Makers of small goods want to hand machine loading and belt feeding to a robot, because the work is dull and runs through the night. They need a small floor-mounted six-axis industrial arm, supplied with a vacuum picking tool for light parts. Its controller stands apart. The hall is dry but dusty. No cable or hose may hang outside between foot and forearm, where it would snag. Loss of power must not let the arm drop.

It is a mid-priced product: cost matters, but not before reliability. The maker is a machinery builder with its own machine shop. Its boring head reaches 100 mm, and fitters assemble by hand at benches.

| Subject | Target or limit |
|---|---|
| Volume | 1,500 a year |
| Payload, tool included | 7 kg, centred up to 120 mm ahead of the flange and 90 mm off its axis |
| Reach, shoulder axis to wrist centre | 908 mm |
| Waist turn | at least ±210° |
| Speed | waist, shoulder, elbow 250°/s; forearm roll and wrist pitch 300°/s; flange 600°/s |
| Mass with tool | at most 75 kg |
| Base with sockets | within 280 × 370 mm |
| Supply | 200 V AC, 2 kW |
| Stand | four M12 on a 205 mm square; two 8 mm pins 220 mm apart |
| Tool face | ISO 9409-1-31.5-4-M5 |
| Services at the forearm | two 6 mm air lines; eight inputs, eight outputs, 24 V |
| Picking tool | smooth parts to 0.5 kg, at 0.8 bar below room pressure |
| End stops, first three axes | hold without the controller, loaded, at full speed |
| Position memory | one year without power or plugs |
| Life | 20,000 h |

---

**What the load asks of each axis**

The load's centre can lie 85 + 120 mm ahead of the wrist centre and 90 mm off the flange axis, if I keep the wrist 85 mm long. That is 224 mm from the pitch axis. Seven kilograms there ask 68.7 N × 0.224 m = 15.4 N m of pitch and of roll, and 68.7 × 0.09 = 6.2 N m of the flange.

For the reach I take an upper arm of 435 mm and a forearm of 470 mm, offset 50 mm from the elbow axis. In line they give 435 + √(470² + 50²) = 907.7 mm. At the elbow the load asks 68.7 × (0.473 + 0.224) = 48 N m, and at the shoulder 78 N m. With the arm's own weight I estimate 183 N m at the shoulder, to be confirmed by weighing.

All six axes get strain wave reducers with their own crossed roller bearings, because they put a large ratio into a short length. I count 75% of motor torque times ratio, and never more than the reducer may bear.

- Shoulder: 3.6 N m × 80 × 0.75 = 216 N m, against 183. The reducer is rated 153 N m at 2,000 rpm but allows 217 as the mean of a cycle, so a level hold is allowed. Steady work at that load would shorten its life.
- Elbow: I list 82 N m, the reducer's rating. The load leaves 34 N m of it for the links.
- Roll: 0.32 × 2 × 50 × 0.75 = 24 N m, listed as 21.
- Pitch: 0.32 × 80 × 0.75 = 19 N m, listed as 18.
- Flange: a 50 W motor of 0.16 N m would give 6.0 N m, just too little. A 100 W one is held to the reducer's 9 N m.
- Waist: weight puts no torque on it. I estimate 220 J in the stretched, loaded arm at 288°/s, so about 17 kg m². The 304 N m peak brings it to speed in about 0.3 s.

Every motor has a brake that closes when power goes.

**Where six motors fit, with a harness through the middle**

A motor in line with its reducer is the simplest drive, but it blocks the centre. At the waist and the roll axis I want that centre for wires and hoses, so both get hollow reducers, with the motor beside them on a toothed belt. Two 6 mm hoses side by side already take 12 mm. The roll unit therefore has a 21 mm bore, and its stainless sleeve leaves 18.2 mm.

At the shoulder the choice goes the other way. The upper arm is 90 mm deep with 7 mm walls, so 76 mm inside, and an 80 mm motor can't lie there. A flat 110 mm motor in line with the reducer does fit the barrel: 92 of motor, 10 of flange and 44 of reducer make 146 mm, in a barrel of 150. The harness passes its 44 mm encoder inside a 90 mm journal, which leaves 23 mm for a 15 mm bundle.

The same layout fails at the elbow, where 108 + 44 = 152 mm won't go into a 136 mm fork. That motor lies across the upper arm and drives by belt.

A flange motor in the wrist would need 84 + 28 = 112 mm, but only 85 lie between the pitch axis and the tool face, and behind that axis the pitch reducer is in the way. Both wrist motors lie across the forearm instead. One belt drives the pitch reducer. The other turns a cross shaft and a pair of mitre gears to the flange reducer. The price is that the flange motor must follow pitch.

A one-sided shoulder would be lighter, but it would leave all tilting to one bearing and give the harness no way through. I use forks at shoulder, elbow and wrist. The reducer's output bolts to the left side, and a hollow steel journal runs in a thin bearing on the right. Twelve M6 on a 72 mm circle hold the shoulder's 395 N m peak: 395 / 0.036 / 12 = 0.91 kN each, against about 9 kN × 0.15 = 1.35 kN of friction per screw.

**Stopping beyond a full turn**

A fixed stud can't allow ±210°. I put a loose steel dog in a groove of the base, and a block under the shoulder pushes it round. The dog travels 83° each way, and the waist stops at ±243°. There the dog presses a polyurethane bar of 18 × 22 mm: 304 N m / 0.089 m / 396 mm² = 8.6 MPa. The bar's 46 cm³, at about 5 J each, take 230 J. That leaves 10 J beyond the 220 J of motion, and the drive spends them in 10 / 304 = 0.033 rad, or 3 mm of pressing. The bar is too small and must grow.

Shoulder and elbow strike polyurethane blocks at both ends. I estimate 150 J for a block 16 mm thick. At the elbow the load alone brings 0.5 × 7 × (0.697 × 6.28)² = 67 J; links and drive must still be added. A shoulder motor wound for 4,500 rpm would reach 4,500 / 80 × 6 = 338°/s, and the stretched, loaded arm would then bring roughly 300 J. So this motor is wound for 3,500 rpm, which caps the joint near 3,500 / 80 × 6 = 262°/s, and the shoulder's blocks are 32 mm thick. They take 2 × 150 = 300 J, against 300 × (262 / 338)² = 180 J of motion and (395 + 183) N m × 0.112 rad = 65 J from drive and weight. The thicker blocks cost 6 to 7° of swing at each end, and leave the shoulder 103° back and 124° forward.

**Castings, and what they ask of the shape**

The base doesn't move, so its mass costs no motor torque. It is grey iron, sand cast, with 8 mm walls. The shoulder, upper arm, elbow, extension and forearm are A356, gravity die cast round sand cores and heat treated. High-pressure dies are dearer, and their steel cores couldn't leave these closed, waisted shapes. Walls are 6 to 7 mm, draft is 1.2°, and most machined faces carry 2 to 4.5 mm of stock. As a rectangular tube of 116 × 90 × 7 mm, the arm's waist sees about 395,000 / 73,700 = 5 MPa from the drive. A stop crash brings 245 J / 0.112 rad = 2,190 N m on average, or 30 MPa, and about twice that at its peak. A356-T6 yields near 185 MPa, so stiffness matters there and strength doesn't.

The fork's pad, pilot and journal bore are cut in line in one set-up. Fitting bores up to 100 mm are finished with the boring head, and larger ones are milled round to H7. The wrist housing is small and full of close bores, so it is milled from 6061. Side covers are moulded in PC-ABS. Flat covers and motor plates are laser cut, which needs no tool. Journals and shafts are turned from C45.

Motors, reducers, belts, bearings, sockets and buffers are bought. The pitch and flange reducers are short built-in types, 26.5 and 28 mm long, and their maker must confirm the ratings.

**Wires, assembly and service**

The harness rises through the waist, turns into the right cheek, passes the shoulder and elbow journals and runs through the roll axis. It is held on both sides of each joint that it passes, with loops at the waist, the shoulder and the roll axis. At the waist 240° spread over 690 mm is about 350° a metre, which is hard on wire. Only the 4 mm tool hose runs outside, from forearm to tool.

Assembly goes upward from the base. The shoulder drive, the elbow with its extension, and the wrist are built on the bench. Centring flanges and journals line up the shoulder and elbow before their outputs are bolted. Belts are tensioned by sliding the motor plates ±2 mm in slots. Four tie bolts release extension, forearm and wrist together for the roll motor. Changing the waist or roll belt means unplugging one end of the harness, and the shoulder motor comes out only with the upper arm off. I accept both for the inside cabling.

**Check against the brief**

- Payload: met on static torque at roll, with 15.4 of 21 N m. Pitch (15.4 of 18, plus the wrist's own weight) and flange (6.2 of 9) wait for the maker's ratings. Shoulder and elbow are to be tested, since both rest on estimated link weights.
- Reach: met, 908 mm rounded.
- Waist turn: met, ±240°.
- Speeds: laid out for 288, 262, 360, 337, 450 and 720°/s. To be tested loaded; the small motors must run at up to about 6,100 rpm.
- Mass: met, 67.6 kg with tool.
- Base: met, 246 × 331 mm over the power socket.
- Supply: 200 V is met. The motors' ratings add up to 2,350 W, so the controller must be set to share out 2 kW; to be tested.
- Stand, tool face and forearm services: met, with M12 holes on 205 mm, 8 mm pin holes 220 mm apart, four M5 on 31.5 mm, two 6 mm lines and eight signals each way. The picking tool takes one of the two air lines.
- Picking tool: a 20 mm cup gives at best 314 mm² × 0.08 MPa = 25 N, five times the weight of 0.5 kg. Met for a steady lift, to be tested in fast moves. This cup is not for 7 kg.
- End stops: missed at the waist, not shown at the elbow, to be tested at the shoulder. At the shoulder the blocks take 300 J by estimate, against 180 + 65 = 245 J, but a crash test must show that they don't fold over. The waist needs a larger bar, and the elbow a full sum. A waist crash may also dent the shoulder casting at the stop block, whose 5 mm pocket must be deepened.
- Position memory: met by calculation. Three 2 Ah cells feed six encoders at 0.04 mA for 25,000 h.
- Life: to be tested. I estimate 30,000 h for the shoulder reducer at a mean of 130 N m and 1,000 rpm. The harness needs its own cycling test.
- Power loss: met for holding. The shoulder is the closest, with a brake of 4 × 80 = 320 N m against 183. How far a moving arm runs on under its brakes is still to be worked out.
- No cable or hose outside up to the forearm: met.
- Dust: to be tested. The forearm covers, the hatches, the turret lid and the plate at the root of the wrist's fork lie on foam gaskets, like the arm covers. Bare seams there would let dust in to the belts and the relay board.
- Volume: the processes suit 1,500 a year.
- Cost: not costed.

I also have the first castings X-rayed, because the shoulder's turret and the elbow's thick places may hold small voids.

design.py (build123d, millimetres) builds the pieces and their assembly, and ends with product, the parts list, where each made piece names the folder of its shop programs. Its other words: bodies: what moves as one, the first standing still; joins: how the copies of a body hold; joints: a tree, each at 0 in the pose drawn; couples: gears, screws, belts and cables; followers: pushed along until they touch; order: each copy with the way it comes from, and how far; show: about six seconds of the product at work; stands: false if it is held, hung or bolted down; mounted: what a wall, door or bench holds; pushed: stays until it is moved on; yearly: how many are made in a year; spec: the ratings, loads, sizes and flows of such a product; drives: what moves each axis; tools: tool points with their payload; unit: two parts of one bought reducer or screw; harnesses: wires and cables with their ends, holds and runs, cut to length; tolerances: datums, sizes and fits that matter, by piece. Part 1 of 5:

FILE: design.py
"""Six-axis industrial arm: 7 kg payload, 908 mm reach, with a vacuum picking tool."""
import math
from collections import defaultdict, namedtuple
from functools import cache

from build123d import *


# ---------------------------------------------------------------- axes
# Each link is drawn with x forward and y to the left. Belts and reducers lie on the left, the harness on the right.
SHOULDER_HEIGHT, UPPER_ARM, ELBOW_OFFSET, FOREARM, WRIST = 400, 435, 50, 470, 85
POSE = dict(J1=70, J2=30, J3=133, J4=0, J5=17, J6=0)  # J3 counts from the stretched arm
RANGE = dict(J1=(-240, 240), J2=(-103, 124), J3=(0, 162), J4=(-200, 200), J5=(-120, 120), J6=(-360, 360))
SPEED = dict(J1=288, J2=262, J3=360, J4=337, J5=450, J6=720)
HARD_STOP = dict(J1=(-243, 243), J2=(-108, 126), J3=(-2, 164))

# ---------------------------------------------------------------- shop sizes
PITCH = {3: 0.5, 4: 0.7, 5: 0.8, 6: 1.0, 8: 1.25, 12: 1.75, 14: 1.0, 16: 1.5}  # M14 and M16 are fine threads
CLEARANCE = {3: 3.4, 4: 4.5, 5: 5.5, 6: 6.6, 8: 9}
CAP_HEAD = {3: (5.5, 2.5), 4: (7, 3), 5: (8.5, 4), 6: (10, 5), 8: (13, 6)}  # ISO 4762: head, key
BUTTON_HEAD = {3: (5.7, 1.65, 2), 4: (7.6, 2.2, 2.5), 8: (14, 4.4, 5)}  # ISO 7380: head, height, key
HEX_HEAD = {4: (7, 2.8)}  # ISO 4017: flats, height
DRILL_POINT = 140
STOCK, RIDGE = 3, 4.5  # on cast faces that are machined; at the parting of those that lean by the draft
DRAFT = 1.2
LEAD_IN = 0.5
PILOT_PLAY = 0.04  # comes off each spigot
CLOSE_PLAY = 0.01  # comes off the journals and the pilots in line with them
PRESS = 0.02
KEY = {10: (3, 16, 1.8, 1.4), 14: (5, 25, 3, 2.3)}  # DIN 6885 A by shaft: width, length, depth in the shaft and in the hub
COVER_WALL = 2.5
COVER_CORNER = 1.25  # inside the rear wall of the forearm's covers
GASKET_SHEET, GASKET = 1.5, 1  # closed-cell foam, free and squeezed

# ---------------------------------------------------------------- bought drive units
# Reducer: z = 0 is the seat of its flange, the output face lies at z = out, the face of the input's end at z = end_z.
BoltCircle = namedtuple("BoltCircle", "pcd count m start", defaults=[0])
# Its ratings in N m: at 2000 rpm, the most that the mean of a cycle may be, and the peak at start and stop.
# At full speed the wave generators run at 3840, 3490, 4860, 2810, 6080 and 6000 rpm; in grease their sizes allow 4800, 4800, 5600, 6500, 7300 and 8500.
Reducer = namedtuple("Reducer", "size ratio rated od flange bolts body depth out disc out_bolts dowel shaft bore end end_z end_bolts grams")
REDUCER = dict(
    J1=Reducer(32, 80, (118, 167, 304), 147, 11, BoltCircle(132, 12, 5, 15), 115, 32.5, 25, 97, BoltCircle(72, 12, 5), BoltCircle(72, 1, 5, 15),
               44, 36, 54, -39.5, BoltCircle(45, 6, 4), (3060, 900, 400)),
    J2=Reducer(32, 80, (153, 217, 395), 138, 11, BoltCircle(125, 12, 5), 113, 19, 25, 86, BoltCircle(72, 12, 6), BoltCircle(72, 1, 5, 15),
               44, 14, 0, 0, None, (2250, 750, 200)),
    J3=Reducer(25, 80, (82, 113, 178), 115, 9, BoltCircle(102, 12, 4), 90, 23, 21, 76, BoltCircle(57, 12, 5), BoltCircle(57, 1, 4, 15),
               24, 0, 24, 20, BoltCircle(16, 4, 3), (1400, 520, 150)),
    J4=Reducer(20, 50, (33, 44, 73), 95, 8, BoltCircle(84, 12, 3, 15), 74, 25.5, 19, 62, BoltCircle(42, 8, 4), BoltCircle(50, 1, 4, 22.5),
               26, 21, 34, -31.5, BoltCircle(27.5, 6, 3), (970, 320, 90)),
    J5=Reducer(17, 80, (22, 27, 43), 74, 6, BoltCircle(66, 8, 3, 22.5), 58, 15, 11.5, 50, BoltCircle(40, 8, 3), BoltCircle(40, 1, 3, 22.5),
               15, 0, 15, 10, BoltCircle(9.5, 3, 3), (390, 125, 35)),
    J6=Reducer(14, 50, (7, 9, 23), 62, 6, BoltCircle(55, 8, 3, 22.5), 48, 13, 15, 34, BoltCircle(13, 6, 3), BoltCircle(26, 1, 4, 180),
               16, 6, 0, 0, None, (280, 80, 20)),
)
# The outputs that lie in forks are centred through the fork's left side: their pilot bores, how far the pilot enters, the flange under the screws.
OUTPUT_PILOT, PILOT_DEPTH, CENTRING_FLANGE = dict(J2=30, J3=40, J5=28), 4, 3
DOWEL_DEPTH = 6  # in the radial slot of each output
# Grease goes in by a nipple and out by a plug, across each reducer: the radius of their mouths, their directions, their level and the bore of their ways.
# First fill, of the reducers' own lithium grease: J1 60 g, J2 50, J3 30, J4 20, J5 10, J6 6, and 12 in the room of the mitre gears.
Grease = namedtuple("Grease", "radius angles level way")
GREASE = dict(J1=Grease(111, (90, 270), -20, 5), J2=Grease(76.5, (15, 165), -6, 3), J3=Grease(64.6, (165, 75), -6, 3), J4=Grease(66, (0, 180), -6, 3),
              J5=Grease(41.5, (270, 90), -7, 5), J6=Grease(33.5, (0, 180), -7, 5))
GREASE_THREAD, GREASE_PORT, DECK = 6, 3, 12
# Where a way crosses from the casting into the reducer, an O-ring lies on each side of it; at J5 and J6 the inner side is a grease room too.
O_RING, GLAND, GLAND_LAND = 1.5, (2, 1.2), 1  # cord; width and depth of its groove; between groove and way
LIP_SEAL = dict(J2=(14, 24, 5), cross=(8, 18, 5))  # they keep the grease from the J2 motor and from the J6 belt
FACE_O_RING, SEALING_CAP = 73, (16, 4)  # under the J2 motor's flange; in the J2 output
# The motors are built-in types, made for the robot's maker: short, with tapped flanges, and a flat or a key on the shaft.
# That of J2 is a round, flat one that lies across the barrel: 900 W at 2400 rpm, wound for 3500 rpm, which spares the end stops.
# Motor: z = 0 is the face of its flange, the shaft points up.
Motor = namedtuple("Motor", "watts torque brake amps side length rotor pilot bolts shaft shaft_length plug wire grams")
LARGE_FLANGE = BoltCircle(90, 4, 5, 45)
MOTOR = dict(
    J1=Motor(750, 2.4, 3.2, 4.7, 80, 125, 44, 70, LARGE_FLANGE, 14, 35, "Mega-Fit 2x2", "AWG16", (3000, 800)),
    J2=Motor(900, 3.6, 4, 4.4, 110, 92, 74, 70, LARGE_FLANGE, 14, 26, "Mega-Fit 2x2", "AWG16", (2400, 1150)),
    J3=Motor(400, 1.3, 1.9, 2.6, 60, 108, 36, 50, BoltCircle(70, 4, 4, 45), 10, 22, "Mini-Fit 2x2", "AWG20", (1400, 400)),
    J4=Motor(100, 0.32, 0.48, 0.9, 40, 84, 24, 30, BoltCircle(46, 4, 3, 45), 8, 22, "Micro-Fit 2x2", "AWG24", (560, 140)),
)
MOTOR["J5"] = MOTOR["J6"] = MOTOR["J4"]
KEYED = ("J1", "J3")
MOTOR_PILOT, BRAKE_LENGTH, ENCODER_LENGTH, BRAKE_FRAME, SHAFT_FLAT = 2.5, 22, 18, 80, 0.5
SIGNAL_PLUG = "JST GH 7"  # encoder and brake
PLUG = {"Mega-Fit 2x2": (12.7, 11, 13), "Mini-Fit 2x2": (9.6, 9, 9.6), "Micro-Fit 2x2": (6.9, 6, 6.9), SIGNAL_PLUG: (10, 3, 4.2)}  # width, way in, height
GENERATOR_WEB = (-3, 2)  # between the shaft's end and its screw, in the directly driven units
# HTD 3M and 5M belts by pitch: pitch line over the pulley, back over the pitch line, the groove's width, depth and lip radius.
TOOTH = {3: (0.381, 0.8, 1.9, 1.3, 0.28), 5: (0.572, 1.17, 3.25, 2.2, 0.48)}
GROOVE_FLARE = 6
Belt = namedtuple("Belt", "pitch width length driver driven")
BELT = dict(J1=Belt(5, 15, 350, 30, 42), J3=Belt(5, 9, 470, 20, 24), J4=Belt(3, 9, 192, 24, 48), J5=Belt(3, 9, 276, 30, 30), J6=Belt(3, 9, 363, 30, 30))
PULLEY_PILOT, PULLEY_RIM = 3, 1.2
PULLEY_SET_SCREW = dict(J1=5, J3=4, J4=3, J5=3, J6=3)
BELT_LINE = dict(J1=26, J3=16, J4=16, J5=16, J6=16)  # from the motor's flange to the middle of the belt
PLATE = dict(J1=5, J3=4, J4=3, J5=3, J6=3)
# The belts are set with a sonic meter, to so many N a span: J1 110, J3 70, J4 to J6 45.
TENSION = 2  # each way, in the slots of the motor plates


def pitch_radius(belt, teeth):
    return teeth * belt.pitch / math.tau


def centre_distance(belt):
    r1, r2 = pitch_radius(belt, belt.driven), pitch_radius(belt, belt.driver)
    free = belt.length - math.pi * (r1 + r2)
    return round((free + math.sqrt(free ** 2 - 8 * (r1 - r2) ** 2)) / 4, 2)


def polar(radius, angle, centre=(0, 0)):
    return centre[0] + radius * math.cos(math.radians(angle)), centre[1] + radius * math.sin(math.radians(angle))


def ring(bolts, centre=(0, 0)):
    return [polar(bolts.pcd / 2, bolts.start + 360 * k / bolts.count, centre) for k in range(bolts.count)]


def grid(us, vs):
    return [(u, v) for u in us for v in vs]


# An outline is a list of circles (u, v, radius), anticlockwise, joined by their tangents; a negative radius is a hollow.
def oblong(u0, u1, v0, v1, r):
    return [(u0 + r, v0 + r, r), (u1 - r, v0 + r, r), (u1 - r, v1 - r, r), (u0 + r, v1 - r, r)]


def disc(d, centre=(0, 0)):
    return [(*centre, d / 2)]


def grown(circles, by):
    return [(u, v, r + by) for u, v, r in circles]


def shifted(items, du, dv=0):
    return [(u + du, v + dv, *rest) for u, v, *rest in items]


CENTRES = {joint: centre_distance(belt) for joint, belt in BELT.items()}

# ---------------------------------------------------------------- base (z = 0 is the mounting face)
FOOT, FOOT_HEIGHT, FOOT_HOLE, FOOT_PITCH = 245, 20, 14, 205  # four M12 bolts
# Each corner of the foot is milled to a seat for its bolt, with room for a 24 mm washer (ISO 7089)
FOOT_SEAT, FOOT_SEAT_CUTTER, FOOT_SEAT_CENTRES = 18, (100, 6), grid((-123, 123), (-133, 133))
FOOT_DOWELS = BoltCircle(220, 2, 8, 90)  # for a round and a diamond pin in the stand
COLUMN_RADIUS, BASE_TOP, BASE_WALL = 110, 228, 8
BELLY_X, BELLY_RADIUS, BELLY_TOP, BELLY_SLOPE = 22, 116, 140, 30
BOX_REAR, BOX_HALF, BOX_TOP, BOX_CHAMFER = -175, 78, 198, 12
J1_SEAT, DECK_UNDERSIDE, RIM_UNDERSIDE, J1_LEDGE = 217, 189, 197, 151
J1_POST, POST_WEB, POST_WEB_FOOT = 16, 14, 160  # a web feeds each rear post from the heavy top ring
J1_PLATE_SCREWS = grid((-28, 22), (-48, 48))  # from the motor's axis
BASE_BRACKET = (48, 54)  # the cable bracket on the motor plate
FLOOR_OPENING = [(-138, -53, 12), (0, 0, 88), (-138, 53, 12)]
FLOOR_LAP, FLOOR_RECESS, FLOOR_PLATE = 11, 6, 3
FLOOR_SCREWS = [(-155.5, -40), (-155.5, 40), *(polar(93.5, angle) for angle in (-95, -35, 35, 95))]
REAR_COVER, REAR_WINDOW, REAR_SCREWS = oblong(-72, 72, 14, 176, 8), oblong(-60, 60, 26, 164, 10), grid((-65, 65), (24, 168))
BATTERY_COVER, BATTERY_WINDOW = oblong(-168, -84, 26, 146, 8), oblong(-158, -94, 34, 138, 8)
BATTERY_SEAT, BATTERY_SCREWS = -77, grid((-162, -90), (33, 139))
PANEL = 3
SIDE_BOSS, SIDE_BOSS_ENDS = [(66, 178, 11), (104, 178, 10)], (-100, 62)
MARK_WIDTH, MARK_PROUD = 20, 3  # pads for the origin key
# Mastering: a key drops into two slots in line at J1, J4 and J6; a pin goes through the right side of the fork into the hub at J2, J3 and J5.
# All axes then stand at 0
ORIGIN_KEY, ORIGIN_DEPTH, ORIGIN_PIN = 4, 5, dict(J2=(71.5, -55), J3=(59, -50), J5=(35.5, 180))
# The stop of J1: a block under the shoulder takes a dog along a groove of the base, and presses it against one of two polyurethane bars.
# The drive's peak presses a bar with 9 MPa
DOG_RADIUS, DOG_WIDTH, DOG_DEPTH, DOG_GROOVE, GROOVE_CORNER = 89, 22, 24, 172, 7  # the groove runs so many degrees each way from the rear
DOG_ARC, DOG_PLAY, DOG_FOOT, DOG_HEIGHT = 28, 0.4, 24.4, 35  # the shoulder's skirt keeps its foot from tipping
LUG_RADIUS, LUG_WIDTH, LUG_ARC = 86, 14, 14
BLOCK_ARC, BLOCK_CORNER, BLOCK_HEIGHT, BLOCK_SUNK, BLOCK_WEB = 26, 4, 15, 5, 8.5  # it is keyed into a pocket, so its screws bear no shear
BLOCK = [(x, side * (x * math.tan(math.radians(BLOCK_ARC / 2)) - BLOCK_CORNER / math.cos(math.radians(BLOCK_ARC / 2))), BLOCK_CORNER)
         for x, side in ((78, -1), (88, -1), (88, 1), (78, 1))]
BLOCK_SCREWS, BLOCK_PLAY = grid((83,), (-9, 9)), 0.05
BUFFER = (18, 22)  # width and height; it has room to swell
DOG_TRAVEL = HARD_STOP["J1"][1] - 180 + (BLOCK_ARC + LUG_ARC) / 2
BUFFER_ARC = DOG_GROOVE - DOG_TRAVEL - DOG_ARC / 2

# ---------------------------------------------------------------- shoulder (heights as for the base)
SEAM = 1
TURRET_RIM, TURRET_TOP, TURRET_CROWN, SHOULDER_WALL = 254, 298, 60, 7
J1_OUT = J1_SEAT + REDUCER["J1"].out
SPIGOT, TURRET_FLOOR, SKIRT_RADIUS = 2, 251, 94.5
CHEEK_RADIUS, CHEEK_INNER, CHEEK_WALL, CHEEK_FACE = 74, 76.6, 87, 98
J2_AXIS = (0, SHOULDER_HEIGHT)
CHEEK = [(-54, 256, 25), (23, 256, 25), (*J2_AXIS, CHEEK_RADIUS)]
CHEEK_COVER = [(-62, 284, 16), (36, 284, 16), (*J2_AXIS, CHEEK_RADIUS)]
CHEEK_CROWN = (-4, 390, 123, 560)  # x and z of its summit, its y, its radius
CHEEK_SCREWS = [*(polar(67, angle, J2_AXIS) for angle in (30, 90, 150)), (-68.5, 358), (60, 358), (-68, 279), (42, 279)]
HUMP, DUCT, HUMP_START = [(0, 266, 31), (0, 288, 28)], [(0, 272, 22), (0, 288, 21)], 54
LID, LID_OPENING, LID_SCREWS, LID_SHEET = oblong(-50, 50, -47, 47, 36), 84, grid((-42, 42), (-24, 24)), 2
LIFTING_AT, LIFTING_PITCH, BLANK_SHEET = (-4, 246), 68, 1.5  # each lifting bracket takes two M8 x 25
LIFTING_HOLES = shifted(grid((-LIFTING_PITCH / 2, LIFTING_PITCH / 2), (0,)), *LIFTING_AT)
CHEEK_SEAT, CHEEK_CLIP, CLIP_REACH, CLIP_BAND = 85, (0, 326), 15, 1.2
RIM, COVER_BOSS = 6, 12
# Cable sleeves: outside, bore, length under the collar, collar, screws.
SLEEVE = dict(J1=(33, 29, 108, 54, BoltCircle(46, 2, 3)), J4=(20.2, 18.2, 80, 34, BoltCircle(28.5, 2, 3, 112.5)))
SLEEVE_COLLAR = 3

# ---------------------------------------------------------------- upper arm (origin on J2, z toward J3)
BARREL_RADIUS, BARREL_HALF, BARREL_BLEND, ARM_WALL = 76, 75, 8, 7
SIGHT_MARK, SIGHT_MARK_DEPTH = oblong(66, 86, -1.5, 1.5, 1), 1  # cast across the left seam of J2
J2_OUT, J3_OUT = 76, 67
J2_SEAT, J3_SEAT = J2_OUT - REDUCER["J2"].out, J3_OUT - REDUCER["J3"].out
J2_FLANGE, J2_FLANGE_D, J2_FLANGE_BOLTS, J2_FLANGE_HEADS = 10, 109, BoltCircle(100, 4, 5), 14  # its screws come through the reducer
J3_AXIS = (0, UPPER_ARM)
HUB_RADIUS = 64
ARM_HEAD = [(76, 240, -50), (-14, 355, 80), (*J3_AXIS, HUB_RADIUS)]
ARM_SIDE = [(-19, 40, 45), *ARM_HEAD]
ARM_COVER = [(-48, 226, 16), (10, 226, 16), *ARM_HEAD]
ARM_CROWN = (-4, 370, 113, 900)
ARM_SCREWS = [(-21, 217), (-57, 295), (-57, 363), (38.5, 295), (59, 358), polar(57, 25, J3_AXIS), polar(57, 155, J3_AXIS)]
# The rounded flanks: z, half width, how far they would run out behind and in front of the flat back and front.
ARM_ROWS = [(20, 58, -72, 30), (70, 59, -73, 31), (120, 64, -78, 33), (170, 77, -92, 40), (220, 97, -125, 58), (270, 110, -170, 92), (320, 118, -215, 135)]
ARM_FULLNESS = 3
PRONG_INNER, PRONG_SEAT, PRONG_WALL, PRONG_FACE = 68, 76, 78, 88
SCOOP_FOOT, SCOOP_LEAN, SCOOP_RADIUS, FORK_FLOOR = (26, 262), 30, 36, 352  # where the folded elbow lies
J3_MOTOR = (-23, UPPER_ARM - math.sqrt(CENTRES["J3"] ** 2 - 23 ** 2))
J3_PLATE_SCREWS = grid((40, 53), (-21, 5))
PRONG_WINDOW = [(-43, 240, 12), (-3, 240, 12), (-3, 270, 12), (-26, 310, 12), (-43, 310, 12)]
PRONG_CLIP = (-26, 344)
# The cable rail hangs from the right prong down into the arm. It is drawn up through the window to tie the harness and plug the J2 motor.
RAIL_AT, RAIL_SHEET, RAIL_BEND, RAIL_SCREWS = (0, 276), 3, 15, [(16, 18), (1, 28)]  # from the start of its bend
RAIL_NECK, RAIL_REAR, RAIL_SHOULDER, RAIL_LENGTH, RAIL_CORNER = (-22, 5), -47, 12, 136, 3
RAIL_HEAD = [(RAIL_NECK[1], 0), (RAIL_NECK[1], 11), (23, 11), (23, 25), (5, 35), (-8, 35), (RAIL_NECK[0], 16), (RAIL_NECK[0], 0)]
RAIL_LANES, RAIL_TIES, TIE_SLOT = dict(trunk=-38.5, encoder=-19.5, power=-2), dict(upper=25, middle=100, lower=126), (8, 3.5)
TIE_SLOTS = [(x, -RAIL_TIES[tie]) for x, ties in ((-28, RAIL_TIES), (-11, ("upper", "middle"))) for tie in ties]
INLINE_PLUG = dict(power=(MOTOR["J2"].plug, 7.5), encoder=("Micro-Fit 2x4", 4.5))  # latched wire-to-wire pairs, and their heights over the rail
# Far-side bearings: bore, outside, width
BEARING = dict(J2=(100, 116, 8), J3=(70, 90, 10), J5=(30, 42, 7), shaft=(8, 16, 5), cross=(8, 22, 7))
JOURNAL = dict(J2=(90, 118, BoltCircle(109, 6, 4)), J3=(61, 88, BoltCircle(79, 6, 4)), J5=(14, 51, BoltCircle(44, 3, 3)))
JOURNAL_FLANGE, JOURNAL_PILOT = 4, dict(J2=101, J3=71, J5=36)  # the cutter for the output pad passes the pilot's bore
# The outer rings are pressed into N6 seats (M6 at J5), so far under size, and clamped by a ring
SEAT_PRESS, RETAINER_SHEET, RETAINER_NIP, BEARING_SUNK = dict(J2=0.038, J3=0.038, J5=0.02), 1.5, 0.15, 3
RETAINER = {joint: BoltCircle(BEARING[joint][1] + 10, count, 3, 45) for joint, count in dict(J2=6, J3=6, J5=4).items()}
# Each end of J2 and J3 is a polyurethane bumper that the link's own casting strikes, over a rib or a solid wall. The drive's peak and the arm's weight
# press it with 2.6 MPa at most. Those of J2 are twice as thick, for the stretched, loaded arm
BUMPER, BUMPER_SCREWS, BUMPER_WEB = (80, 25, 16), grid((-28, 28), (0,)), 3
J2_BUMPER, J2_BUMPER_STROKE = 32, 14  # height, and how far it is pressed in
ARM_BACK, ARM_FRONT, J2_STRIKE = ARM_SIDE[0][0] - ARM_SIDE[0][2], ARM_SIDE[0][0] + ARM_SIDE[0][2], (125, 156)
J3_STRIKE, J3_STRIKE_SLOPE, FLOOR_BUMPER = (184, 0, -66.9), 9.6, (-50, 0)  # on the folded extension; on the floor of the fork
ARM_RIB, BUMPER_WALL = (10, 16), 12

# ---------------------------------------------------------------- elbow and forearm (origin on J4, above J3)
# x, half width, underside, top, half width of the flat top.
ELBOW_ROWS = [(-65, 24, -48, 8, 13), (-60, 41, -68, 28, 23), (-48, 53, -87, 47, 31), (-26, 60, -101, 62, 36), (10, 63, -107, 70, 38),
              (34, 63, -104, 71, 38), (58, 63, -97, 71, 38), (83, 63.5, -90, 70, 38), (108, 64, -83, 69, 38), (134, 64.5, -76.5, 67.5, 38),
              (160, 65, -71, 66, 38), (186, 65.5, -66.5, 64.5, 38), (212, 66, -62, 62.5, 38)]
FOREARM_ROWS = [(200, 66, -63.5, 63.5, 38), (254, 66, -58, 59, 38), (308, 66, -54, 54, 38), (362, 66, -50, 50, 38), (416, 66, -46, 46, 38), (FOREARM, 66, -43, 43, 38)]
ELBOW_END, J4_SEAM, LINK_WALL, HUB_HALF = 107, 205, 6, 66
ELBOW_AXIS = (0, -ELBOW_OFFSET)
J4_OUT = J4_SEAM + SPIGOT
J4_SEAT = J4_OUT - REDUCER["J4"].out
LINK_OPENING = [(-24, -56, 9), (0, -59, 9), (24, -56, 9), (24, 34, 9), (0, 38, 9), (-24, 34, 9)]
ELBOW_CLIP, CLIP_BOSS = (-34, -36), (8, 19)  # closed round the harness outside, and screwed down through the J3 journal
# A trumpet on the extension leads the harness onto the axis of J4, and shrouds the end of the turning sleeve.
GUIDE_SEAT, GUIDE_FLANGE, GUIDE_LENGTH, GUIDE_GAP, GUIDE_SCREWS = 113, 3, 32, 0.5, grid((-40, 40), (0,))
GUIDE_MOUTH, GUIDE_THROAT, GUIDE_FLARE, GUIDE_NOSE = 29, 17.8, 30, 24
GUIDE_EARS = [(*GUIDE_SCREWS[0], 6), (0, 0, 17.5), (*GUIDE_SCREWS[1], 6), (0, 0, 17.5)]
TRIM_LINE, TRIM_DEPTH, MATCH_MARK = dict(elbow=97, forearm=227), 0.7, 69.5  # a fine cast line beside each seam; a notch across the rear seam
FLANK_SCREWS, FLANK_SEAT, FLANK_BOSS, FLANK_BOSS_D = [(85, 2), (55, 18)], 59, 49, 18  # they close two threads for the user's hose bracket
FOREARM_WALL, ROLL_SEAT, ROLL_SPOT_FACE, ROLL_ORIGIN = 215, 216, 50, 60.5
TIE_BOLTS, TIE_BOLT_SEAT, ELBOW_DOWELS = grid((-42, 42), (-39, 39)), 119, grid((-50, 50), (-20,))
# A channel under the forearm lets a key through its rear wall to each tie bolt in turn, as J4 is turned.
KEY_WAY, KEY_HOLE = (0, -math.hypot(*TIE_BOLTS[0])), 6.5
KEY_CHANNEL, KEY_CHANNEL_FLOOR = (213, 345, -5, 5, 2), -52.5
J4_LEDGE, SMALL_PLATE, SMALL_PLATE_SCREWS = 140.5, oblong(-21, 21, -31.5, 31.5, 6), grid((-10, 10), (-26, 26))
LEDGE_TOP, LEDGE_RIB = -23, 49  # a rib along each flank, so far from the middle, feeds the motor's ledge from the heavy front ring
HATCH = [(-36, -25, 6), (26, -15, 16), (26, 15, 16), (-36, 25, 6)]
HATCH_OPENING, HATCH_STEP, HATCH_SCREWS = oblong(-32, 20, -22, 22, 6), oblong(10, 35, -14, 14, 5), [(-37, -26), (-37, 26), (26, -24), (26, 24)]
HATCH_WINDOW = [(-26, -16, 6), (14, -16, 6), (30, -9, 5), (30, 9, 5), (14, 16, 6), (-26, 16, 6)]  # in the gasket, round opening and step
HATCH_AT = dict(elbow=(57, 67), forearm=(258, 60), belt=(122, 99))  # x of its middle, z of its seat
BELT_HATCH_TILT = (180, 12.6, 0)  # turns the underside of the extension up; the J4 belt is checked and tensioned through it
BELT_HATCH, BELT_OPENING, BELT_HATCH_SCREWS = oblong(-28, 28, -39, 39, 6), oblong(-20, 20, -33, 33, 6), grid((-24, 24), (-30, 30))
HATCH_SHEET, STEP_DEPTH, BRACKET_AT = 2, 6, 28
BRACKET_SHEET, BRACKET_WIDTH, BRACKET_DROP, BRACKET_TONGUE, BRACKET_HOLES = 1.5, 20, 52, 26, grid((0,), (-5, 5))
COVER_START, FORK_ROOT, FORK_HALF, FORK_FACE, ROOT_HALF = 305, 408, 40, 48, 32
MOTOR_BAY, MOTOR_WINDOW, BAY_FLOOR = oblong(310, 401, -33, 33, 6), oblong(311, 400, -21.5, 21.5, 6), 38
PLUG_WINDOW = oblong(358, 400, -33, 0, 6)
FOREARM_PRINT = [(333, 0, 19), (378, 0, 19)]  # the windows as cored
FOREARM_SCREWS = [*grid((316,), (-39, 39)), *grid((372,), (-36.5, 36.5)), *grid((420,), (-30, 30)), (FOREARM + 31, 0)]
FOREARM_FOOT = [(312.5, -37.5, 6.5), (FOREARM, 0, 35), (312.5, 37.5, 6.5)]  # of the covers, for their gaskets
ROOT_PLATE, ROOT_OPENING, ROOT_SCREWS, ROOT_SHEET = oblong(-37, 37, -31, 31, 4), 55, grid((-22, 22), (-25, 25)), 1
# The tool's two air ports and its two sockets are screwed into the left flank from outside
AIR_PORTS, TOOL_SOCKETS, PORT_FACE, PORT_BOSS = grid((287,), (-13, 13)), grid((246,), (-13, 13)), 60, 52
PORT_HEAD, PORT_TAIL, TOOL_SOCKET_THREAD, TOOL_SOCKET_TAIL = 7, 14, 16, 15
HOSE, HOSE_CLIP_AT, HOSE_CLIP_TURN = 4, (388, 0), 12

# ---------------------------------------------------------------- wrist and tool (origin on J5, x along J6)
DRUM_RADIUS, DRUM_HALF, NOSE_HALF, NOSE_BLEND, GEAR_ROOM = 41, 39, 33, 10, 38
J6_SEAT, CARRIER_STEP, CARRIER_END, CARRIER_NECK = 54, 69, 78, 60
J6_OUT = J6_SEAT + REDUCER["J6"].out
CARRIER = oblong(-NOSE_HALF, NOSE_HALF, -NOSE_HALF, NOSE_HALF, 3)
CARRIER_SCREWS, CARRIER_LUG = grid((-28, 28), (-28, 28)), 8
FLANGE_D, FLANGE_RECESS, FLANGE_BOLTS, FLANGE_DOWEL = 40, 20, BoltCircle(31.5, 4, 5, 45), 5  # ISO 9409-1-31.5-4-M5
FLANGE_WEB = 6
SEAL = (FLANGE_D, 52, 5)
MITRE_MODULE, MITRE_TEETH, MITRE_FACE, MITRE_BACK, MITRE_HUB, MITRE_SCREW = 1, 20, 4, 22, 16, 17
CARTRIDGE_D, CARTRIDGE_SEAT, CARTRIDGE_FLANGE, CARTRIDGE_BOLTS = 22, 33, 42, BoltCircle(34, 2, 3, 90)
J5_OUT = FORK_HALF + 0.5  # the output's pad is sunk into the left prong
# The J6 belt loads the outer bearing of the cross shaft with 160 N, a twentieth of its rating.
J5_JOURNAL_SEAT, CROSS_BEARING, CROSS_SEAL, CROSS_END = 44.5, 45, 31, 55
# The track of the cross shaft's lip seal is hardened, and its stem is plunge ground free of lead (DIN 3760).
CROSS_RELIEF = (7.6, 2)  # diameter and width of the wheel's run-out at the shoulder
SHIM = 0.5  # under the flange that carries each mitre gear; picked from 0.3 to 0.7 for 0.05 to 0.1 of backlash
TOOL_NECK, TOOL_D, TOOL_LENGTH, TOOL_PORT, TOOL_STUD, TOOL_THREAD = (48, 18), 56, 107, 64, 12, 18
TOOL_HOLES = (18, 9, 88)  # that lighten it: radius from its axis, diameter, depth
TOOL_RING, TOOL_NOSE, CUP = (46, 10), (40, 24, 24), (20, 21)  # diameters and lengths
NOSE_FLATS, NOSE_STUD, NOSE_THREAD, NOSE_GLAND = 36, 15, 13, (14.4, 2)  # the nose comes off with a spanner, and seals by an O-ring
CUP_BARB = [(2.25, 3), (2.25, 6), (2.85, 6), (2, 8)]  # the cup's neck snaps over it
TOOL_POINT = WRIST + TOOL_LENGTH + TOOL_RING[1] + TOOL_NOSE[2] + CUP[1]

# ---------------------------------------------------------------- electrics
SIGNAL_SOCKET, SOCKET_STUB, SOCKET_SCREWS, SIGNAL_CONTACTS = (24, 126), (30, 10), grid((-16, 16), (-16, 16)), 55
SOCKET_SHELL, SOCKET_FLANGE, UNIONS, UNION_THREAD = 34, 3, [(6, 46), (6, 72)], 14
# The power socket has the panel cut-out of the heavy-duty housings of size 16 B.
POWER_SOCKET, POWER_WINDOW, POWER_SCREWS, POWER_FLANGE, POWER_STUB = (-34, 95), oblong(-17.5, 17.5, -43, 43, 2), grid((-16, 16), (-51.5, 51.5)), 4, 8
POWER_CONTACTS = [(6.4 * (column - 1.5), 5.8 * (row - 4.5)) for row in range(10) for column in range(4)] + grid((0,), (35, -35))  # the last two: earth
# Earth screws: the way each looks, the level of its bare face, its place.
EARTH = {"outside": ("+Y", BOX_HALF + 2, (-150, 45)), "base": ("-X", BOX_REAR + 17, (50, 152)), "shoulder": ("-Y", -CHEEK_WALL - 2, (-35, 304)),
         "upper arm": ("-Y", -PRONG_WALL - 2, (22, 330)), "elbow": ("+Z", HATCH_AT["elbow"][1] - 7, (HATCH_AT["elbow"][0] + BRACKET_AT, 0)),
         "forearm": ("+Y", BAY_FLOOR, (346, -27))}
EARTH_STUD, EARTH_BOSS, RING_TERMINAL, SPRING_WASHER = (-5, 155), 11, 0.8, (4.1, 7.6, 0.9)
BOARD, STANDOFF = 1.6, (4.2, 8)
BATTERY_BOARD, BATTERY_BOARD_AT, BATTERY_BOARD_HOLES = (58, 32), (0, 33), [(-24.5, 0), (24.5, 0)]  # from the middle of the battery cover
RELAY_BOARD, RELAY_BOARD_AT, RELAY_BOARD_HOLES = (44, 40), (-8, 0), [(-17.5, 0), (17.5, 0)]  # from the middle of the hatch
CELL, CELL_PITCH, HOLDER_AT, HOLDER_SCREWS = (14.3, 50.3), 20, (0, -25), grid((-10, 10), (0,))
TOOL_SIGNALS = [f"{kind}{k}" for k in range(1, 9) for kind in ("IN", "OUT")]
TOOL_AMPS = 0.9  # of the tool's 24 V: eight outputs of 0.1 A, and eight sensors
BUNDLE = dict(cheek=15, prong=13, elbow=13)
TIE_SLACK = 2  # the ties must not flatten the hoses


# ================================================================ sketches
def tangents(circles):
    """For each circle of an outline: where the outline meets it, a point on the arc, and where it leaves."""
    ways = []
    for (u0, v0, r0), (u1, v1, r1) in zip(circles, circles[1:] + circles[:1]):
        ways.append(math.degrees(math.atan2(v1 - v0, u1 - u0) - math.acos((r0 - r1) / math.hypot(u1 - u0, v1 - v0))))
    arcs = []
    for (u, v, r), come, go in zip(circles, ways[-1:] + ways, ways):
        turn = (go - come) % 360 if r > 0 else -((come - go) % 360)
        arcs.append([polar(r, come + turn * share, (u, v)) for share in (0, 0.5, 1)])
    return arcs


def outline(circles):
    if len(circles) == 1:
        return Face(Wire.make_circle(circles[0][2], Plane(origin=(*circles[0][:2], 0))))
    arcs = tangents(circles)
    return Face(Wire([edge for arc, after in zip(arcs, arcs[1:] + arcs[:1]) for edge in (Edge.make_three_point_arc(*arc), Edge.make_line(arc[2], after[0]))]))


def polygon(points, radius=0, corners=()):
    """A face from its corners; those whose numbers are listed are rounded."""
    face = Face(Wire.make_polygon(points))
    return face.fillet_2d(radius, [face.vertices().sort_by_distance(points[k])[0] for k in corners]) if radius else face


def half_section(points, radius=0, corners=()):
    """The half section (radius, z) of a round piece."""
    return Plane.XZ * polygon(points, radius, corners)


def sector(radius, start, end, width, corner):
    """A piece of a ring between two angles, with rounded corners."""
    outer, inner = (Edge.make_three_point_arc(*(polar(radius + side * width / 2, angle) for angle in (start, (start + end) / 2, end))) for side in (1, -1))
    face = Face(Wire([outer, Edge.make_line(outer @ 1, inner @ 1), inner, Edge.make_line(inner @ 0, outer @ 0)]))
    return face.fillet_2d(corner, face.vertices())


def across(axis, level):
    """The plane square to an axis. Its two coordinates are the other two of x, y, z, in that order."""
    return dict(X=Plane.YZ.offset(level), Y=Plane.XZ.offset(-level), Z=Plane.XY.offset(level))[axis]


def direction(way):
    return Vector(*(int(way[0] + "1") * (axis == way[1]) for axis in "XYZ"))


def prism(shape, axis, start, end, mode=Mode.ADD):
    """Extrudes an outline or a face along an axis, into the part that is being built."""
    face = outline(shape) if isinstance(shape, list) else shape
    extrude(across(axis, min(start, end)) * face, amount=abs(end - start), dir=direction("+" + axis), mode=mode)


def drafted(circles, bottom, top, mode=Mode.ADD):
    """A boss along z with this outline at its top, growing downward by the foundry's draft."""
    growth = (top - bottom) * math.tan(math.radians(DRAFT))
    loft([across("Z", bottom) * outline(grown(circles, growth)), across("Z", top) * outline(circles)], ruled=True, mode=mode)


def relieve(circles, pull, reach=130):
    """Cuts an outline through a casting along the pull, opening by the draft to both sides of the parting."""
    growth = reach * math.tan(math.radians(DRAFT))
    loft([across(pull, level) * outline(grown(circles, growth * bool(level))) for level in (-reach, 0, reach)], ruled=True, mode=Mode.SUBTRACT)


def cover_pocket(circles, screws):
    """What lies under a cover, inside the rim and the screw bosses."""
    return outline(grown(circles, -RIM)).cut(*(outline(disc(COVER_BOSS, screw)) for screw in screws)).face()


def flank_section(row, wall=0):
    z, half, back, front = row
    points = []
    for angle in range(0, 360, 15):
        c, s = polar(1, angle)
        full = (abs(c) ** ARM_FULLNESS + abs(s) ** ARM_FULLNESS) ** (-1 / ARM_FULLNESS)
        points.append((c * full * ((front if c > 0 else -back) - wall), s * full * (half - wall) * (1 - 0.05 * abs(c))))
    return across("Z", z) * Face(Wire([Edge.make_spline(points, periodic=True, parameters=list(range(len(points) + 1)))]))


def link_section(row, wall=0):
    """Elbow and forearm: a nearly flat top and underside between two full flanks."""
    x, half, low, high, flat = row
    x, half, low, high, flat = x + wall * max(0, x / ELBOW_ROWS[0][0]), half - wall, low + wall, high - wall, flat - wall / 3
    middle, reach, crown = (low + high) / 2, (high - low) / 2, flat / 17
    edges = [Edge.make_three_point_arc((-flat, z - way * crown), (0, z), (flat, z - way * crown)) for z, way in ((high, 1), (low, -1))]
    for side in (1, -1):
        shoulder = side * (flat + 0.62 * (half - flat))
        points = [(side * flat, high - crown), (shoulder, middle + 0.68 * reach), (side * half, middle), (shoulder, middle - 0.68 * reach), (side * flat, low + crown)]
        edges.append(Edge.make_spline(points, parameters=[0, 0.19, 0.5, 0.81, 1]))
    return across("X", x) * Face(Wire(edges))


def trim_line(rows, x):
    """Cuts a fine V round the link that is being built."""
    before, after = next(pair for pair in zip(rows, rows[1:]) if pair[1][0] > x)
    _, *sizes = (a + (b - a) * (x - before[0]) / (after[0] - before[0]) for a, b in zip(before, after))
    waist = Solid.make_loft([link_section((x + along, *sizes), TRIM_DEPTH - abs(along)).outer_wire() for along in (-2, 0, 2)], True)
    add(Solid.extrude(across("X", x - 1.5) * outline(disc(250)), (3, 0, 0)) - waist, mode=Mode.SUBTRACT)


# ================================================================ machined features
# Each is cut from one side (way), and lies at a level on that axis. The shop's programs are written from the same lists.
Recess = namedtuple("Recess", "name way level height circles band fit", defaults=[0, False])  # floor at level; band: only so far in from its wall is there metal
Facing = namedtuple("Facing", "name way level height circles")
Groove = namedtuple("Groove", "name way level depth radius start end width corner")
Pad = namedtuple("Pad", "name way level height circles")  # a round face in a fork, milled through the bore opposite
Holes = namedtuple("Holes", "name way level kind d depth points")  # kind: drill, flat, ream, bore, tap, tap through
JigHole = namedtuple("JigHole", "place kind d depth")  # drilled in a jig, from any side


def bore(name, way, floor, mouth, d, centre=(0, 0), band=8):
    """A fitting bore with a lead-in."""
    return Recess(name, way, floor, abs(mouth - floor), disc(d, centre), band, True)


def spot(way, level, point=(0, 0), turn=0):
    """A place on a face, with z pointing out of it."""
    plane = across(way[1], level)
    return Plane(plane.from_local_coords(point), plane.x_dir, direction(way)).location * Rot(0, 0, turn)


def drilled_depth(holes):
    """How deep the drill's full diameter goes."""
    return holes.depth + {"tap": 2 * PITCH.get(holes.d, 0), "ream": 1}.get(holes.kind, 0)


def drill_size(holes):
    return round(holes.d - {"tap": PITCH.get(holes.d, 0), "ream": 0.2, "bore": 0.5}.get(holes.kind.split()[0], 0), 2)


def hole_shape(holes):
    r, core, deep = holes.d / 2, drill_size(holes) / 2, drilled_depth(holes)
    point = 0 if holes.kind in ("flat", "bore", "tap through") else core / math.tan(math.radians(DRILL_POINT / 2))
    step = [(core, -holes.depth), (core, -deep)] if deep > holes.depth else []
    return Solid.revolve(half_section([(0, 0), (r, 0), (r, -holes.depth), *step, (0, -deep - point)]), 360, Axis.Z)


def machine(features, jig_holes=()):
    """Cuts the features from the part that is being built."""
    holes = [hole.place * hole_shape(hole) for hole in jig_holes]
    for f in features:
        axis, sign = f.way[1], int(f.way[0] + "1")
        if isinstance(f, Holes):
            holes += [spot(f.way, f.level, point) * hole_shape(f) for point in f.points]
        elif isinstance(f, Groove):
            prism(sector(f.radius, f.start, f.end, f.width, f.corner), axis, f.level - sign * f.depth, f.level + sign, Mode.SUBTRACT)
        elif isinstance(f, Recess) and f.fit:
            u, v, r = f.circles[0]
            section = half_section([(0, 0), (r, 0), (r, f.height - LEAD_IN), (r + LEAD_IN, f.height), (0, f.height)])
            add(spot(f.way, f.level, (u, v)) * Solid.revolve(section, 360, Axis.Z), mode=Mode.SUBTRACT)
        else:
            prism(f.circles, axis, f.level, f.level + sign * f.height, Mode.SUBTRACT)
    if holes:
        add(holes, mode=Mode.SUBTRACT)


def tapped(name, way, level, bolts, depth, centre=(0, 0), kind="tap"):
    return Holes(name, way, level, kind, bolts.m, depth, ring(bolts, centre))


def cleared(name, way, level, bolts, depth, centre=(0, 0)):
    return Holes(name, way, level, "drill", CLEARANCE[bolts.m], depth, ring(bolts, centre))


def reamed(name, way, level, pins, depth, centre=(0, 0)):
    return Holes(name, way, level, "ream", pins.m, depth, ring(pins, centre))


def origin_slot(way, face, radius, angle, name="origin slot"):
    """Open to the outside; its round end lies at this radius."""
    ends = [(*polar(radius + out, angle), ORIGIN_KEY / 2) for out in (0, 5)]
    return Recess(name, way, face - int(way[0] + "1") * ORIGIN_DEPTH, ORIGIN_DEPTH, ends)


def origin_hole(joint, level, depth, axis):
    radius, angle = ORIGIN_PIN[joint]
    return Holes("origin pin", "-Y", level, "ream", ORIGIN_KEY, depth, [polar(radius, angle, axis)])


def earth_features(name):
    way, level, point = EARTH[name]
    return [Holes("earth face", way, level + int(way[0] + "1") * STOCK, "flat", 13, STOCK, [point]), Holes("earth screw", way, level, "tap", 4, 8, [point])]


def hatch_features(link, plate=HATCH, opening=HATCH_OPENING, screws=HATCH_SCREWS, depth=19):
    x, z = HATCH_AT[link]
    return [
        Recess("hatch seat", "+Z", z, 8, shifted(grown(plate, 4), x)),
        Recess("hatch opening", "+Z", z - depth, depth, shifted(opening, x)),
        Holes("hatch screws", "+Z", z, "tap", 3, 7, shifted(screws, x)),
    ]


R1, R2, R3, R4, R5, R6 = REDUCER.values()
FOOT_HOLES = grid((-FOOT_PITCH / 2, FOOT_PITCH / 2), (-FOOT_PITCH / 2, FOOT_PITCH / 2))
FOOT_SEATS = [Recess("bolt seat", "+Z", FOOT_SEAT, FOOT_SEAT_CUTTER[1], disc(FOOT_SEAT_CUTTER[0], centre)) for centre in FOOT_SEAT_CENTRES]
J1_POSTS = shifted(J1_PLATE_SCREWS, -CENTRES["J1"])
BASE_FEATURES = [
    Facing("mounting face", "-Z", 0, STOCK + 1, oblong(BOX_REAR - 10, 130, -130, 130, 1)),
    Recess("floor plate recess", "-Z", FLOOR_RECESS, FLOOR_RECESS, grown(FLOOR_OPENING, FLOOR_LAP + 0.5), 14),
    Holes("floor plate screws", "-Z", FLOOR_RECESS, "tap", 4, 9, FLOOR_SCREWS),
    Holes("foot holes", "-Z", 0, "drill", FOOT_HOLE, FOOT_HEIGHT + 1, FOOT_HOLES),
    reamed("foot dowels", "-Z", 0, FOOT_DOWELS, 12),
    *(Recess("motor post", "-Z", J1_LEDGE, STOCK + 1, oblong(post[0] - 10, post[0] + 10, post[1] - 10, post[1] + 10, 6)) for post in J1_POSTS),
    Holes("motor plate screws", "-Z", J1_LEDGE, "tap", 5, 13, J1_POSTS),
    Facing("top face", "+Z", BASE_TOP, STOCK + 1, disc(2 * COLUMN_RADIUS + 10)),
    Recess("reducer seat", "+Z", J1_SEAT, BASE_TOP - J1_SEAT, disc(R1.od + 3), 24),
    bore("reducer bore", "+Z", DECK_UNDERSIDE - 1, J1_SEAT, R1.body),
    tapped("reducer screws", "+Z", J1_SEAT, R1.bolts, 11),
    Groove("stop dog groove", "+Z", BASE_TOP, DOG_DEPTH, DOG_RADIUS, 180 - DOG_GROOVE, 180 + DOG_GROOVE, DOG_WIDTH, GROOVE_CORNER),
    Facing("rear face", "-X", BOX_REAR, 8, oblong(-90, 90, -5, BOX_TOP + 5, 1)),
    Recess("rear window", "-X", BOX_REAR + BASE_WALL + 3, BASE_WALL + 3, REAR_WINDOW),
    Holes("rear cover screws", "-X", BOX_REAR, "tap through", 4, 10, REAR_SCREWS),
    Recess("battery cover seat", "-Y", BATTERY_SEAT, 7, grown(BATTERY_COVER, 1)),
    Recess("battery window", "-Y", -BOX_HALF + BASE_WALL + 2, BASE_WALL + 2, BATTERY_WINDOW),
    Holes("battery cover screws", "-Y", BATTERY_SEAT, "tap through", 4, 9, BATTERY_SCREWS),
    origin_slot("+Z", BASE_TOP, COLUMN_RADIUS, 0),
    *earth_features("base"),
    *earth_features("outside"),
]
SIDES = (("+Y", 1), ("-Y", -1))


def fork_features(joint, axis, seat, inner, pad):
    """The reducer's output is bolted to the left side, and the journal goes into the right. Pad, pilot and journal bore are cut in line, in one set-up."""
    unit = REDUCER[joint]
    return [
        Recess("output screw seat", "+Y", seat, STOCK, disc(unit.out_bolts.pcd + 14, axis)),
        cleared("output screws", "+Y", seat, unit.out_bolts, 14, axis),
        reamed("output dowel", "+Y", seat, unit.dowel, 14, axis),
        Recess("journal seat", "-Y", -seat, STOCK, disc(JOURNAL[joint][1] + 2, axis), 16),
        bore("journal bore", "-Y", 1 - inner, -seat, JOURNAL_PILOT[joint], axis),
        tapped("journal screws", "-Y", -seat, JOURNAL[joint][2], 11, axis, "tap through"),
        Pad("output pad", "-Y", pad, STOCK + 0.5, disc(unit.disc + 2, axis)),
        Holes("output pilot", "-Y", pad, "bore", OUTPUT_PILOT[joint], 13, [axis]),
        origin_hole(joint, -seat - STOCK, 14, axis),
    ]


def reducer_features(unit, way, seat, mouth, deep, axis=(0, 0), band=20):
    return [
        Recess("reducer seat", way, seat, mouth - seat, disc(unit.od + 1, axis), band),
        bore("reducer bore", way, seat - deep, seat, unit.body, axis, band // 2),
    ]


def bearing_features(joint, face, axis=(0, 0), band=8):
    """The right end of a hub."""
    _, outside, width = BEARING[joint]
    sunk = BEARING_SUNK + RETAINER_NIP
    return [
        Recess("retainer seat", "-Y", sunk - face, sunk, disc(RETAINER[joint].pcd + 9, axis), 2 * band),
        bore("bearing seat", "-Y", BEARING_SUNK + width - face, sunk - face, outside - SEAT_PRESS[joint], axis, band),
        tapped("retainer screws", "-Y", sunk - face, RETAINER[joint], 7.5, axis),
        origin_hole(joint, -face, 6, axis),
    ]


BLOCK_SEAT = J1_OUT - SPIGOT + BLOCK_SUNK
BLOCK_FEATURES = [Holes("screw holes", "+Z", BLOCK_HEIGHT, "drill", CLEARANCE[6], BLOCK_HEIGHT + 0.5, BLOCK_SCREWS),
                  Holes("screw heads", "+Z", BLOCK_HEIGHT, "flat", 11, BLOCK_HEIGHT - BLOCK_WEB, BLOCK_SCREWS)]

SHOULDER_FEATURES = [
    Facing("skirt", "-Z", BASE_TOP + SEAM, RIDGE + 1, disc(2 * COLUMN_RADIUS + 12)),
    Recess("underside", "-Z", J1_OUT - SPIGOT, J1_OUT - SPIGOT - BASE_TOP - SEAM, disc(2 * SKIRT_RADIUS)),
    bore("output pilot", "-Z", J1_OUT, J1_OUT - SPIGOT, R1.disc, band=0),
    bore("sleeve bore", "-Z", TURRET_FLOOR + STOCK, J1_OUT, SLEEVE["J1"][0], band=0),
    cleared("waist screws", "-Z", J1_OUT, R1.out_bolts, 12),
    Recess("stop block pocket", "-Z", BLOCK_SEAT, BLOCK_SUNK, BLOCK),
    Holes("stop block screws", "-Z", BLOCK_SEAT, "tap", 6, 13.5, BLOCK_SCREWS),
    reamed("waist dowel", "-Z", J1_OUT, R1.dowel, 13),
    origin_slot("-Z", BASE_TOP + SEAM, COLUMN_RADIUS, 0),
    tapped("sleeve screws", "-Z", J1_OUT, SLEEVE["J1"][4], 13, kind="tap through"),
    Recess("lid seat", "+Z", TURRET_TOP, 20, oblong(-66, 66, -HUMP_START - 4, HUMP_START + 4, 40), 34),
    Recess("turret floor", "+Z", TURRET_FLOOR, STOCK, disc(LID_OPENING - 2), 32),
    Holes("lid screws", "+Z", TURRET_TOP, "tap through", 4, 10, LID_SCREWS),
    *(Facing("cover seat", way, side * CHEEK_FACE, COLUMN_RADIUS - CHEEK_FACE + 1, oblong(-85, 80, BASE_TOP - 5, SHOULDER_HEIGHT + 80, 1)) for way, side in SIDES),
    *(Holes("cover screws", way, side * CHEEK_FACE, "tap", 4, 9, CHEEK_SCREWS) for way, side in SIDES),
    *(Holes("lifting threads", way, side * CHEEK_FACE, "tap", 8, 20, LIFTING_HOLES) for way, side in SIDES),
    *fork_features("J2", J2_AXIS, CHEEK_SEAT, CHEEK_INNER, J2_OUT),
    Holes("clip screw", "-Y", -CHEEK_WALL, "tap", 4, 7, shifted([CHEEK_CLIP], CLIP_REACH)),
    *earth_features("shoulder"),
]
J3_PLATE_HOLES = [(J3_MOTOR[0] + v, J3_MOTOR[1] + u) for u, v in J3_PLATE_SCREWS]
UPPER_ARM_FEATURES = [
    *(Facing("barrel end", way, side * BARREL_HALF, RIDGE + 1, disc(2 * BARREL_RADIUS + 4)) for way, side in SIDES),
    *(Facing("cover seat", way, side * PRONG_FACE, RIDGE + 1, oblong(-70, 72, 180, UPPER_ARM + 70, 1)) for way, side in SIDES),
    *(Holes("cover screws", way, side * PRONG_FACE, "tap", 4, 9, ARM_SCREWS) for way, side in SIDES),
    *reducer_features(R2, "+Y", J2_SEAT, BARREL_HALF, DECK + 1),
    tapped("reducer screws", "+Y", J2_SEAT, R2.bolts, 14, kind="tap through"),
    *fork_features("J3", J3_AXIS, PRONG_SEAT, PRONG_INNER, J3_OUT),
    *(Recess("motor plate seat", "+Y", PRONG_SEAT, PRONG_FACE - PRONG_SEAT, shifted(part, *J3_MOTOR)) for part in (oblong(-33, 33, -34, 32.5, 6), oblong(-28, 33, 15, 65, 6))),
    Recess("motor window", "+Y", PRONG_INNER - 4, 12, shifted(oblong(-31, 31, -32.5, 32.5, 9), *J3_MOTOR)),
    Holes("motor plate screws", "+Y", PRONG_SEAT, "tap through", 4, 9, J3_PLATE_HOLES),
    *bearing_features("J2", BARREL_HALF),
    *earth_features("upper arm"),
    Holes("clip screw", "-Y", -PRONG_WALL, "tap through", 4, 10, shifted([PRONG_CLIP], -CLIP_REACH)),
    Holes("rail screws", "-Y", -PRONG_WALL, "tap through", 4, 12, shifted(RAIL_SCREWS, *RAIL_AT)),
]
ELBOW_FEATURES = [
    *(Facing("hub face", way, side * HUB_HALF, STOCK + 1, disc(2 * HUB_RADIUS + 4, ELBOW_AXIS)) for way, side in SIDES),
    *reducer_features(R3, "+Y", J3_SEAT, HUB_HALF, DECK + 1, ELBOW_AXIS),
    tapped("reducer screws", "+Y", J3_SEAT, R3.bolts, DECK + 2, ELBOW_AXIS, "tap through"),
    *bearing_features("J3", HUB_HALF, ELBOW_AXIS),
    Facing("front face", "+X", ELBOW_END, RIDGE + 2, oblong(-70, 70, -92, 75, 1)),
    Holes("tie bolts", "+X", ELBOW_END, "tap through", 6, 17, TIE_BOLTS),
    Holes("dowels", "+X", ELBOW_END, "ream", 5, 8, ELBOW_DOWELS),
    origin_slot("+X", ELBOW_END, MATCH_MARK, 90, "match mark"),
    Holes("flank screw seats", "+Y", FLANK_SEAT + 6, "flat", 10, 6, FLANK_SCREWS),
    Holes("flank screws", "+Y", FLANK_SEAT, "tap through", 4, FLANK_SEAT - FLANK_BOSS + 2, FLANK_SCREWS),
    *hatch_features("elbow"),
    Recess("earth step", "+Z", EARTH["elbow"][1], HATCH_AT["elbow"][1] - EARTH["elbow"][1], shifted(HATCH_STEP, HATCH_AT["elbow"][0])),
    Holes("earth screw", *EARTH["elbow"][:2], "tap", 4, 8, EARTH["elbow"][2:]),
]
ROLL_PLATE_SCREWS = SMALL_PLATE_SCREWS[:2]  # hexagon heads, just inside the belt hatch
J4_PLATE_HOLES = [(v, u - CENTRES["J4"]) for u, v in ROLL_PLATE_SCREWS]
BELT_HATCH_FEATURES = hatch_features("belt", BELT_HATCH, BELT_OPENING, BELT_HATCH_SCREWS, 10)
EXTENSION_FEATURES = [
    Facing("rear face", "-X", ELBOW_END, RIDGE + 2, oblong(-70, 70, -92, 75, 1)),
    Holes("tie bolts", "-X", ELBOW_END, "drill", CLEARANCE[6], 16, TIE_BOLTS),
    Holes("dowel", "-X", ELBOW_END, "ream", 5, 9, ELBOW_DOWELS[:1]),
    Recess("dowel slot", "-X", ELBOW_END + 9, 9, shifted([(-0.5, 0, 2.5), (0.5, 0, 2.5)], *ELBOW_DOWELS[1])),
    origin_slot("-X", ELBOW_END, MATCH_MARK, 90, "match mark"),
    Recess("guide seat", "-X", GUIDE_SEAT, GUIDE_SEAT - ELBOW_END, oblong(-47, 47, -12, 12, 7)),
    Holes("guide screws", "-X", GUIDE_SEAT, "tap through", 4, 10, GUIDE_SCREWS),
    Recess("motor ledges", "-X", J4_LEDGE, STOCK + 1, oblong(-32.5, 32.5, -63, -17, 7)),
    Holes("motor plate screws", "-X", J4_LEDGE, "tap", 4, 9, J4_PLATE_HOLES),
    Facing("front face", "+X", J4_SEAM - SEAM, RIDGE + 1, oblong(-70, 70, -70, 70, 1)),
    *reducer_features(R4, "+X", J4_SEAT, J4_SEAM - SEAM, DECK),
    tapped("reducer screws", "+X", J4_SEAT, R4.bolts, DECK + 1, kind="tap through"),
    Holes("ways for the tie bolts", "+X", J4_SEAM - SEAM, "flat", 11, J4_SEAM - SEAM - TIE_BOLT_SEAT, TIE_BOLTS),
    origin_slot("+X", J4_SEAM - SEAM, ROLL_ORIGIN, 90),
]
J5_AXIS = (FOREARM, 0)
WRIST_MOTOR = {"+Y": FOREARM - CENTRES["J5"], "-Y": FOREARM - CENTRES["J6"]}
BRACKET_SEAT = (HATCH_AT["forearm"][0] + BRACKET_AT, HATCH_AT["forearm"][1] - STEP_DEPTH)
FOREARM_FEATURES = [
    *(Recess("cover seat", way, side * FORK_FACE, 19, oblong(COVER_START, FOREARM + 56, -64, 64, 11)) for way, side in SIDES),
    *(Recess("motor bay", way, side * BAY_FLOOR, FORK_FACE - BAY_FLOOR, MOTOR_BAY) for way, side in SIDES),
    *(Recess("motor window", way, side * (BAY_FLOOR - 9), 9, MOTOR_WINDOW) for way, side in SIDES),
    Recess("window for the plugs", "-Y", 9 - BAY_FLOOR, 9, PLUG_WINDOW),
    *(Holes("motor plate screws", way, side * BAY_FLOOR, "tap through", 4, 10, shifted(SMALL_PLATE_SCREWS, WRIST_MOTOR[way])) for way, side in SIDES),
    *(Holes("cover screws", way, side * FORK_FACE, "tap", 3, 7, FOREARM_SCREWS[:4]) for way, side in SIDES),
    *(Holes("cover screws in the prong", way, side * FORK_FACE, "tap through", 3, 13, FOREARM_SCREWS[4:]) for way, side in SIDES),
    cleared("output screws", "+Y", FORK_FACE, R5.out_bolts, 13, J5_AXIS),
    Holes("output screw heads", "+Y", FORK_FACE, "flat", 6.5, 3, ring(R5.out_bolts, J5_AXIS)),
    reamed("output dowel", "+Y", FORK_FACE, R5.dowel, 13, J5_AXIS),
    Recess("journal seat", "-Y", -J5_JOURNAL_SEAT, FORK_FACE - J5_JOURNAL_SEAT, disc(JOURNAL["J5"][1] + 1, J5_AXIS)),
    bore("journal bore", "-Y", RIDGE - FORK_HALF, -J5_JOURNAL_SEAT, JOURNAL_PILOT["J5"], J5_AXIS, 0),
    tapped("journal screws", "-Y", -J5_JOURNAL_SEAT, JOURNAL["J5"][2], 10, J5_AXIS, "tap through"),
    Holes("output pilot", "-Y", FORK_HALF - RIDGE, "bore", OUTPUT_PILOT["J5"], 14, [J5_AXIS]),
    Pad("output pad", "-Y", J5_OUT, 1, disc(R5.disc + 2, J5_AXIS)),
    origin_hole("J5", -FORK_FACE, 13, J5_AXIS),
    Holes("port faces", "+Y", PORT_FACE + 7, "flat", 24, 7, AIR_PORTS + TOOL_SOCKETS),
    Holes("air ports", "+Y", PORT_FACE, "tap through", UNION_THREAD, 11, AIR_PORTS),
    Holes("tool sockets", "+Y", PORT_FACE, "tap through", TOOL_SOCKET_THREAD, 12, TOOL_SOCKETS),
    Holes("earth screw", *EARTH["forearm"][:2], "tap through", 4, 10, EARTH["forearm"][2:]),
    Recess("fork", "+X", FORK_ROOT, FOREARM + 44 - FORK_ROOT, oblong(-FORK_HALF, FORK_HALF, -62, 62, 11)),
    Recess("root opening", "+X", FORK_ROOT - 8, 8, disc(ROOT_OPENING)),
    Holes("root plate screws", "+X", FORK_ROOT, "tap through", 3, 9, ROOT_SCREWS),
    Holes("seat of the roll screws", "+X", ROLL_SEAT + STOCK, "flat", ROLL_SPOT_FACE, STOCK, [(0, 0)]),
    Facing("rear face", "-X", J4_SEAM, RIDGE + 2, oblong(-70, 70, -70, 70, 1)),
    bore("output pilot", "-X", J4_OUT, J4_SEAM, R4.disc, band=0),
    bore("sleeve bore", "-X", ROLL_SEAT + STOCK, J4_OUT, SLEEVE["J4"][0], band=0),
    cleared("roll screws", "-X", J4_OUT, R4.out_bolts, 12),
    reamed("roll dowel", "-X", J4_OUT, R4.dowel, 12),
    tapped("sleeve screws", "-X", J4_OUT, SLEEVE["J4"][4], 12, kind="tap through"),
    origin_slot("-X", J4_SEAM, ROLL_ORIGIN, 90),
    Holes("way for the key", "-X", J4_SEAM, "drill", KEY_HOLE, KEY_CHANNEL[0] - J4_SEAM + 1, [KEY_WAY]),
    *hatch_features("forearm"),
    Recess("bracket step", "+Z", BRACKET_SEAT[1], STEP_DEPTH, shifted(HATCH_STEP, HATCH_AT["forearm"][0])),
    Holes("bracket screws", "+Z", BRACKET_SEAT[1], "tap", 3, 7.5, shifted(BRACKET_HOLES, BRACKET_SEAT[0])),
]
J5_SEAT = J5_OUT - R5.out
